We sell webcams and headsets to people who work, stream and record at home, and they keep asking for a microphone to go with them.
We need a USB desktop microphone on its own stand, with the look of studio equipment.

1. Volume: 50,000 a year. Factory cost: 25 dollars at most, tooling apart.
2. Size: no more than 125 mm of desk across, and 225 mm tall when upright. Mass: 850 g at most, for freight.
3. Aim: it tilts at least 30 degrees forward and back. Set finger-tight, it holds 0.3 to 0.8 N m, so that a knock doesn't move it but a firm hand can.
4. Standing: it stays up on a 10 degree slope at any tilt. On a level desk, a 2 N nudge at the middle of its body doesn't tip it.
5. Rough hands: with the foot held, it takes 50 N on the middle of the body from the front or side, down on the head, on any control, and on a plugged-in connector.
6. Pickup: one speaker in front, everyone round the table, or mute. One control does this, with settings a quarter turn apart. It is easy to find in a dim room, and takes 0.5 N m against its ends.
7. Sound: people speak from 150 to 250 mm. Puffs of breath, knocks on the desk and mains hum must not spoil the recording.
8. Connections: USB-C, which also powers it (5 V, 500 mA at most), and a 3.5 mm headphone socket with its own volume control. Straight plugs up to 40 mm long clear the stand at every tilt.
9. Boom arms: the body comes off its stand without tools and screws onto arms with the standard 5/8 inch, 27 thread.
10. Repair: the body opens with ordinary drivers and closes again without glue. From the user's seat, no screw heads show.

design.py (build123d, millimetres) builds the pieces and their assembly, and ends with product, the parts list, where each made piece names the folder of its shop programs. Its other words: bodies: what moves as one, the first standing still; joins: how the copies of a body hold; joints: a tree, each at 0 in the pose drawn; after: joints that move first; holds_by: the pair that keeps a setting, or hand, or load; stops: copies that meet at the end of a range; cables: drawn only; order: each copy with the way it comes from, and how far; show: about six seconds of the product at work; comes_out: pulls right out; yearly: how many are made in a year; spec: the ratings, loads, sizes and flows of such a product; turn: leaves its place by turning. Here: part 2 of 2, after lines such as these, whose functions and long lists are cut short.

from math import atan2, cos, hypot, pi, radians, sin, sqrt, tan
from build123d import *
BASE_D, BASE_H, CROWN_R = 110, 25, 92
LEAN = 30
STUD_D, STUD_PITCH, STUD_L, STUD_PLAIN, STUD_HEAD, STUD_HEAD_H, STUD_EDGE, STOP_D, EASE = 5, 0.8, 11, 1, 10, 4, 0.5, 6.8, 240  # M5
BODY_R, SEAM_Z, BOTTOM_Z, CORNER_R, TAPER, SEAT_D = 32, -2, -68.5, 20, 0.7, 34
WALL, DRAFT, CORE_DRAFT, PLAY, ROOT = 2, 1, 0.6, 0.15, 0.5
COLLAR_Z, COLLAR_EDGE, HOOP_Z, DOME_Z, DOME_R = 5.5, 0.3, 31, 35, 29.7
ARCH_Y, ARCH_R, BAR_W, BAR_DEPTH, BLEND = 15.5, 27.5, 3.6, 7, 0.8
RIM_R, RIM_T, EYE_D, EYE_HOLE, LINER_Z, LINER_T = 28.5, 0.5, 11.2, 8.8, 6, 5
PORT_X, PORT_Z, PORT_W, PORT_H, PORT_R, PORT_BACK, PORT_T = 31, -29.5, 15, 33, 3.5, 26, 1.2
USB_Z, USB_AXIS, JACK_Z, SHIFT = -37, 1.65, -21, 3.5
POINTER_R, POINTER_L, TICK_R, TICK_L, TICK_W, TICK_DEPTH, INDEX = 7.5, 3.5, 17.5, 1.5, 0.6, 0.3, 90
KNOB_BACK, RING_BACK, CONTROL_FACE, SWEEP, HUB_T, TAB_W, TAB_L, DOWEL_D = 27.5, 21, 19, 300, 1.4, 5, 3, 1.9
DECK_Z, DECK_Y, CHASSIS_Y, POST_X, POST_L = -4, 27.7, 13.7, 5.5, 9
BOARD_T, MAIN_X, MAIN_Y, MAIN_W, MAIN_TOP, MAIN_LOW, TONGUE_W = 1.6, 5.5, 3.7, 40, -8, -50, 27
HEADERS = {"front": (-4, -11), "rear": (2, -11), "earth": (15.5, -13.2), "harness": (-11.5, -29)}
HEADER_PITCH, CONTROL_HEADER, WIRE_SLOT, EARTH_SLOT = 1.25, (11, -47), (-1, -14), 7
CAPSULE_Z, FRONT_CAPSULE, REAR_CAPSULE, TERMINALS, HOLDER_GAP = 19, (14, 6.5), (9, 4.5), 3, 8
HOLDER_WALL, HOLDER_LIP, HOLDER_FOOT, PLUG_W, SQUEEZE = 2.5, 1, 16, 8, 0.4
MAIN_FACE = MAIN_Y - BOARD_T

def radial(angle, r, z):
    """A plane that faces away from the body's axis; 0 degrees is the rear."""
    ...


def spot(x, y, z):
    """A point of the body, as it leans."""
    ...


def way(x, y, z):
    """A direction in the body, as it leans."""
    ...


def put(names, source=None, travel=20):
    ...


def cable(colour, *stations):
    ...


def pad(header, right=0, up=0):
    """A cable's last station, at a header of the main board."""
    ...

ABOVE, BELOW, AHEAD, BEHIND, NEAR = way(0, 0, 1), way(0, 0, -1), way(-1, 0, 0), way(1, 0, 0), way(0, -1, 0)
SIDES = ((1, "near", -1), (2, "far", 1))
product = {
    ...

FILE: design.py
    "stops": [{"joint": "pattern", "at": s * INDEX, "between": ["Selector knob-1", "Light ring-1"]} for s in (-1, 1)],
    "cables": [
        # Two leads from each capsule
        *(cable(colour, ((s * (HOLDER_GAP / 2 + 0.5), side * TERMINALS / 2, CAPSULE_Z), (-s, 0, -1)),
                ((2 * s + side / 2, 2 - HOLDER_FOOT, CAPSULE_Z / 2), (0, -0.5, -1)),
                ((WIRE_SLOT[0] + 2 * s + side / 2, WIRE_SLOT[1], DECK_Z + WALL / 2), (0, 0, -1)), pad(end, side * HEADER_PITCH / 2))
          for s, end in ((-1, "front"), (1, "rear")) for side, colour in ((-1, "red"), (1, "black"))),
        # The grille's earth lead is plugged in last, with the head held above the body; nuts and collar screws earth cage and shell
        cable("green", ((radial(70, RIM_R, COLLAR_Z / 2).origin), (0.5, -1, 0)),
              *((radial(a, RIM_R - 1.5, 1).origin, -radial(a, 0, 0).x_dir) for a in (45, 20)),
              ((DOME_R - LINER_T, 0, 0), (-1, 0, -0.3)), ((HEADERS["earth"][0] + 1, 0, DECK_Z), (-0.3, 0, -1)), pad("earth", HEADER_PITCH / 2)),
        # Ten cores between the boards, pin 1 to pin 1, with a half twist: it is J1's top pin and J5's bottom one
        *(cable("grey", ((BOARD_T - CONTROL_FACE, -CONTROL_HEADER[0], CONTROL_HEADER[1] + pin), (0.5, -1, 0)),
                ((-9, -19, pin - 45), (1, 0, -0.5)), ((8, -16 - pin, -36), (0, 0, 1)), ((-12, -6, -29 - pin), (0, 1, 0)), pad("harness", up=-pin))
          for pin in (HEADER_PITCH * (k - 4.5) for k in range(10))),
    ],
    "order": [
        put("Base-1"),
        {"group": "yoke", "steps": [put("Yoke-1"), put("Stem-1", (0, 0, -1))]},
        put("@yoke", (0, 0, 1)), put("Lock washer-1", (0, 0, -1), 25), put("Base screw-1", (0, 0, -1), 35), put("Foot pad-1", (0, 0, -1)),
        {"group": "mic", "steps": [
            put("Shell-1"),
            {"group": "chassis", "steps": [
                put("Chassis-1"), put("Main board-1", NEAR), put("Tapping screw-1, Tapping screw-2, Tapping screw-3, Tapping screw-4", NEAR),
                put("Port plate-1", BEHIND)]},
            {**put("@chassis"), "path": [way(-SHIFT, 0, 0), way(0, 0, -BOTTOM_Z)]}, put("Plate screw-1, Plate screw-2", BELOW),
            {"group": "controls", "steps": [
                put("Control panel-1"), put("Light ring-1", BEHIND),
                {"group": "control board", "steps": [
                    put("Control board-1"), put("Selector potentiometer-1, Selector shaft-1", AHEAD), put("Potentiometer-1, Potentiometer shaft-1", AHEAD)]},
                put("@control board", BEHIND, 25), put("Tapping screw-5, Tapping screw-6, Tapping screw-7, Tapping screw-8", BEHIND),
                put("Selector knob-1, Volume knob-1", AHEAD)]},
            put("@controls", ABOVE, 65),
            {"group": "deck", "steps": [
                put("Deck-1"), put("Front holder-1, Rear holder-1", ABOVE), put("Front capsule-1", AHEAD), put("Rear capsule-1", BEHIND)]},
            put("@deck", ABOVE), put("Tapping screw-9, Tapping screw-10", ABOVE, 35),
            {"group": "head", "steps": [
                put("Cage-1"), put("Mesh dome-1", BELOW, 85),
                *(step for k, _, s in SIDES for step in (put(f"Pivot nut-{k}", (0, -s, 0), 15), put(f"Friction washer-{k}", (0, s, 0)))),
                put("Pop liner-1", BELOW, 85)]},
            put("@head", ABOVE, 50), *(put(f"Collar screw-{k}", (0, s, 0)) for k, _, s in SIDES)]},
        {**put("@mic", (1, 0, 0), 85), "turn": {"at": spot(0, 0, 0), "axis": [0, 1, 0], "angle": 90 - LEAN}},
        *(step for k, side, s in SIDES for step in (
            put(f"Keyed washer-{k}", (0, s, 0)),
            {"group": f"{side} knob", "steps": [put(f"Thumb knob-{k}"), *(put(name, (0, -s, 0)) for name in (
                f"Stud-{k}", f"Disc spring-{k + 4}", f"Disc spring-{k + 2}", f"Disc spring-{k}"))]},
            put(f"@{side} knob", (0, s, 0)))),
    ],
    "spec": {"volts": 5, "watts": 0.75, "grams": 730, "size": [None, BASE_D, 200], "mates": [["Shell-1", "5/8-27"]],
             "loads": [*({"on": f"{name} knob-1", "newtons": 50, "way": BEHIND} for name in ("Selector", "Volume")),
                       {"on": "Main board-1", "newtons": 50, "way": AHEAD, "at": spot(PORT_BACK, MAIN_FACE, USB_Z)},
                       *({"on": "Yoke-1", "newtons": 50, "way": push, "at": spot(0, 0, 0)} for push in ([1, 0, 0], [0, 1, 0])),
                       {"on": "Cage-1", "newtons": 50, "way": BELOW, "at": spot(0, ARCH_Y, DOME_Z + ARCH_R)},
                       {"joint": "pattern", "newton_metres": 0.5}, {"joint": "near clamp", "newton_metres": 0.6}]},

    "show": [
        {"light": True, "seconds": 0.5},
        {"move": {"near clamp": EASE, "far clamp": EASE}, "seconds": 0.6},
        {"move": {"tilt": -2 * LEAN}, "seconds": 1.2},
        {"move": {"tilt": -LEAN / 2}, "seconds": 1},
        {"move": {"near clamp": 0, "far clamp": 0}, "seconds": 0.6},
        {"move": {"pattern": -INDEX}, "seconds": 0.6},
        {"move": {"pattern": INDEX}, "seconds": 0.8},
        {"move": {"volume": SWEEP / 3}, "seconds": 0.7},
    ],
}
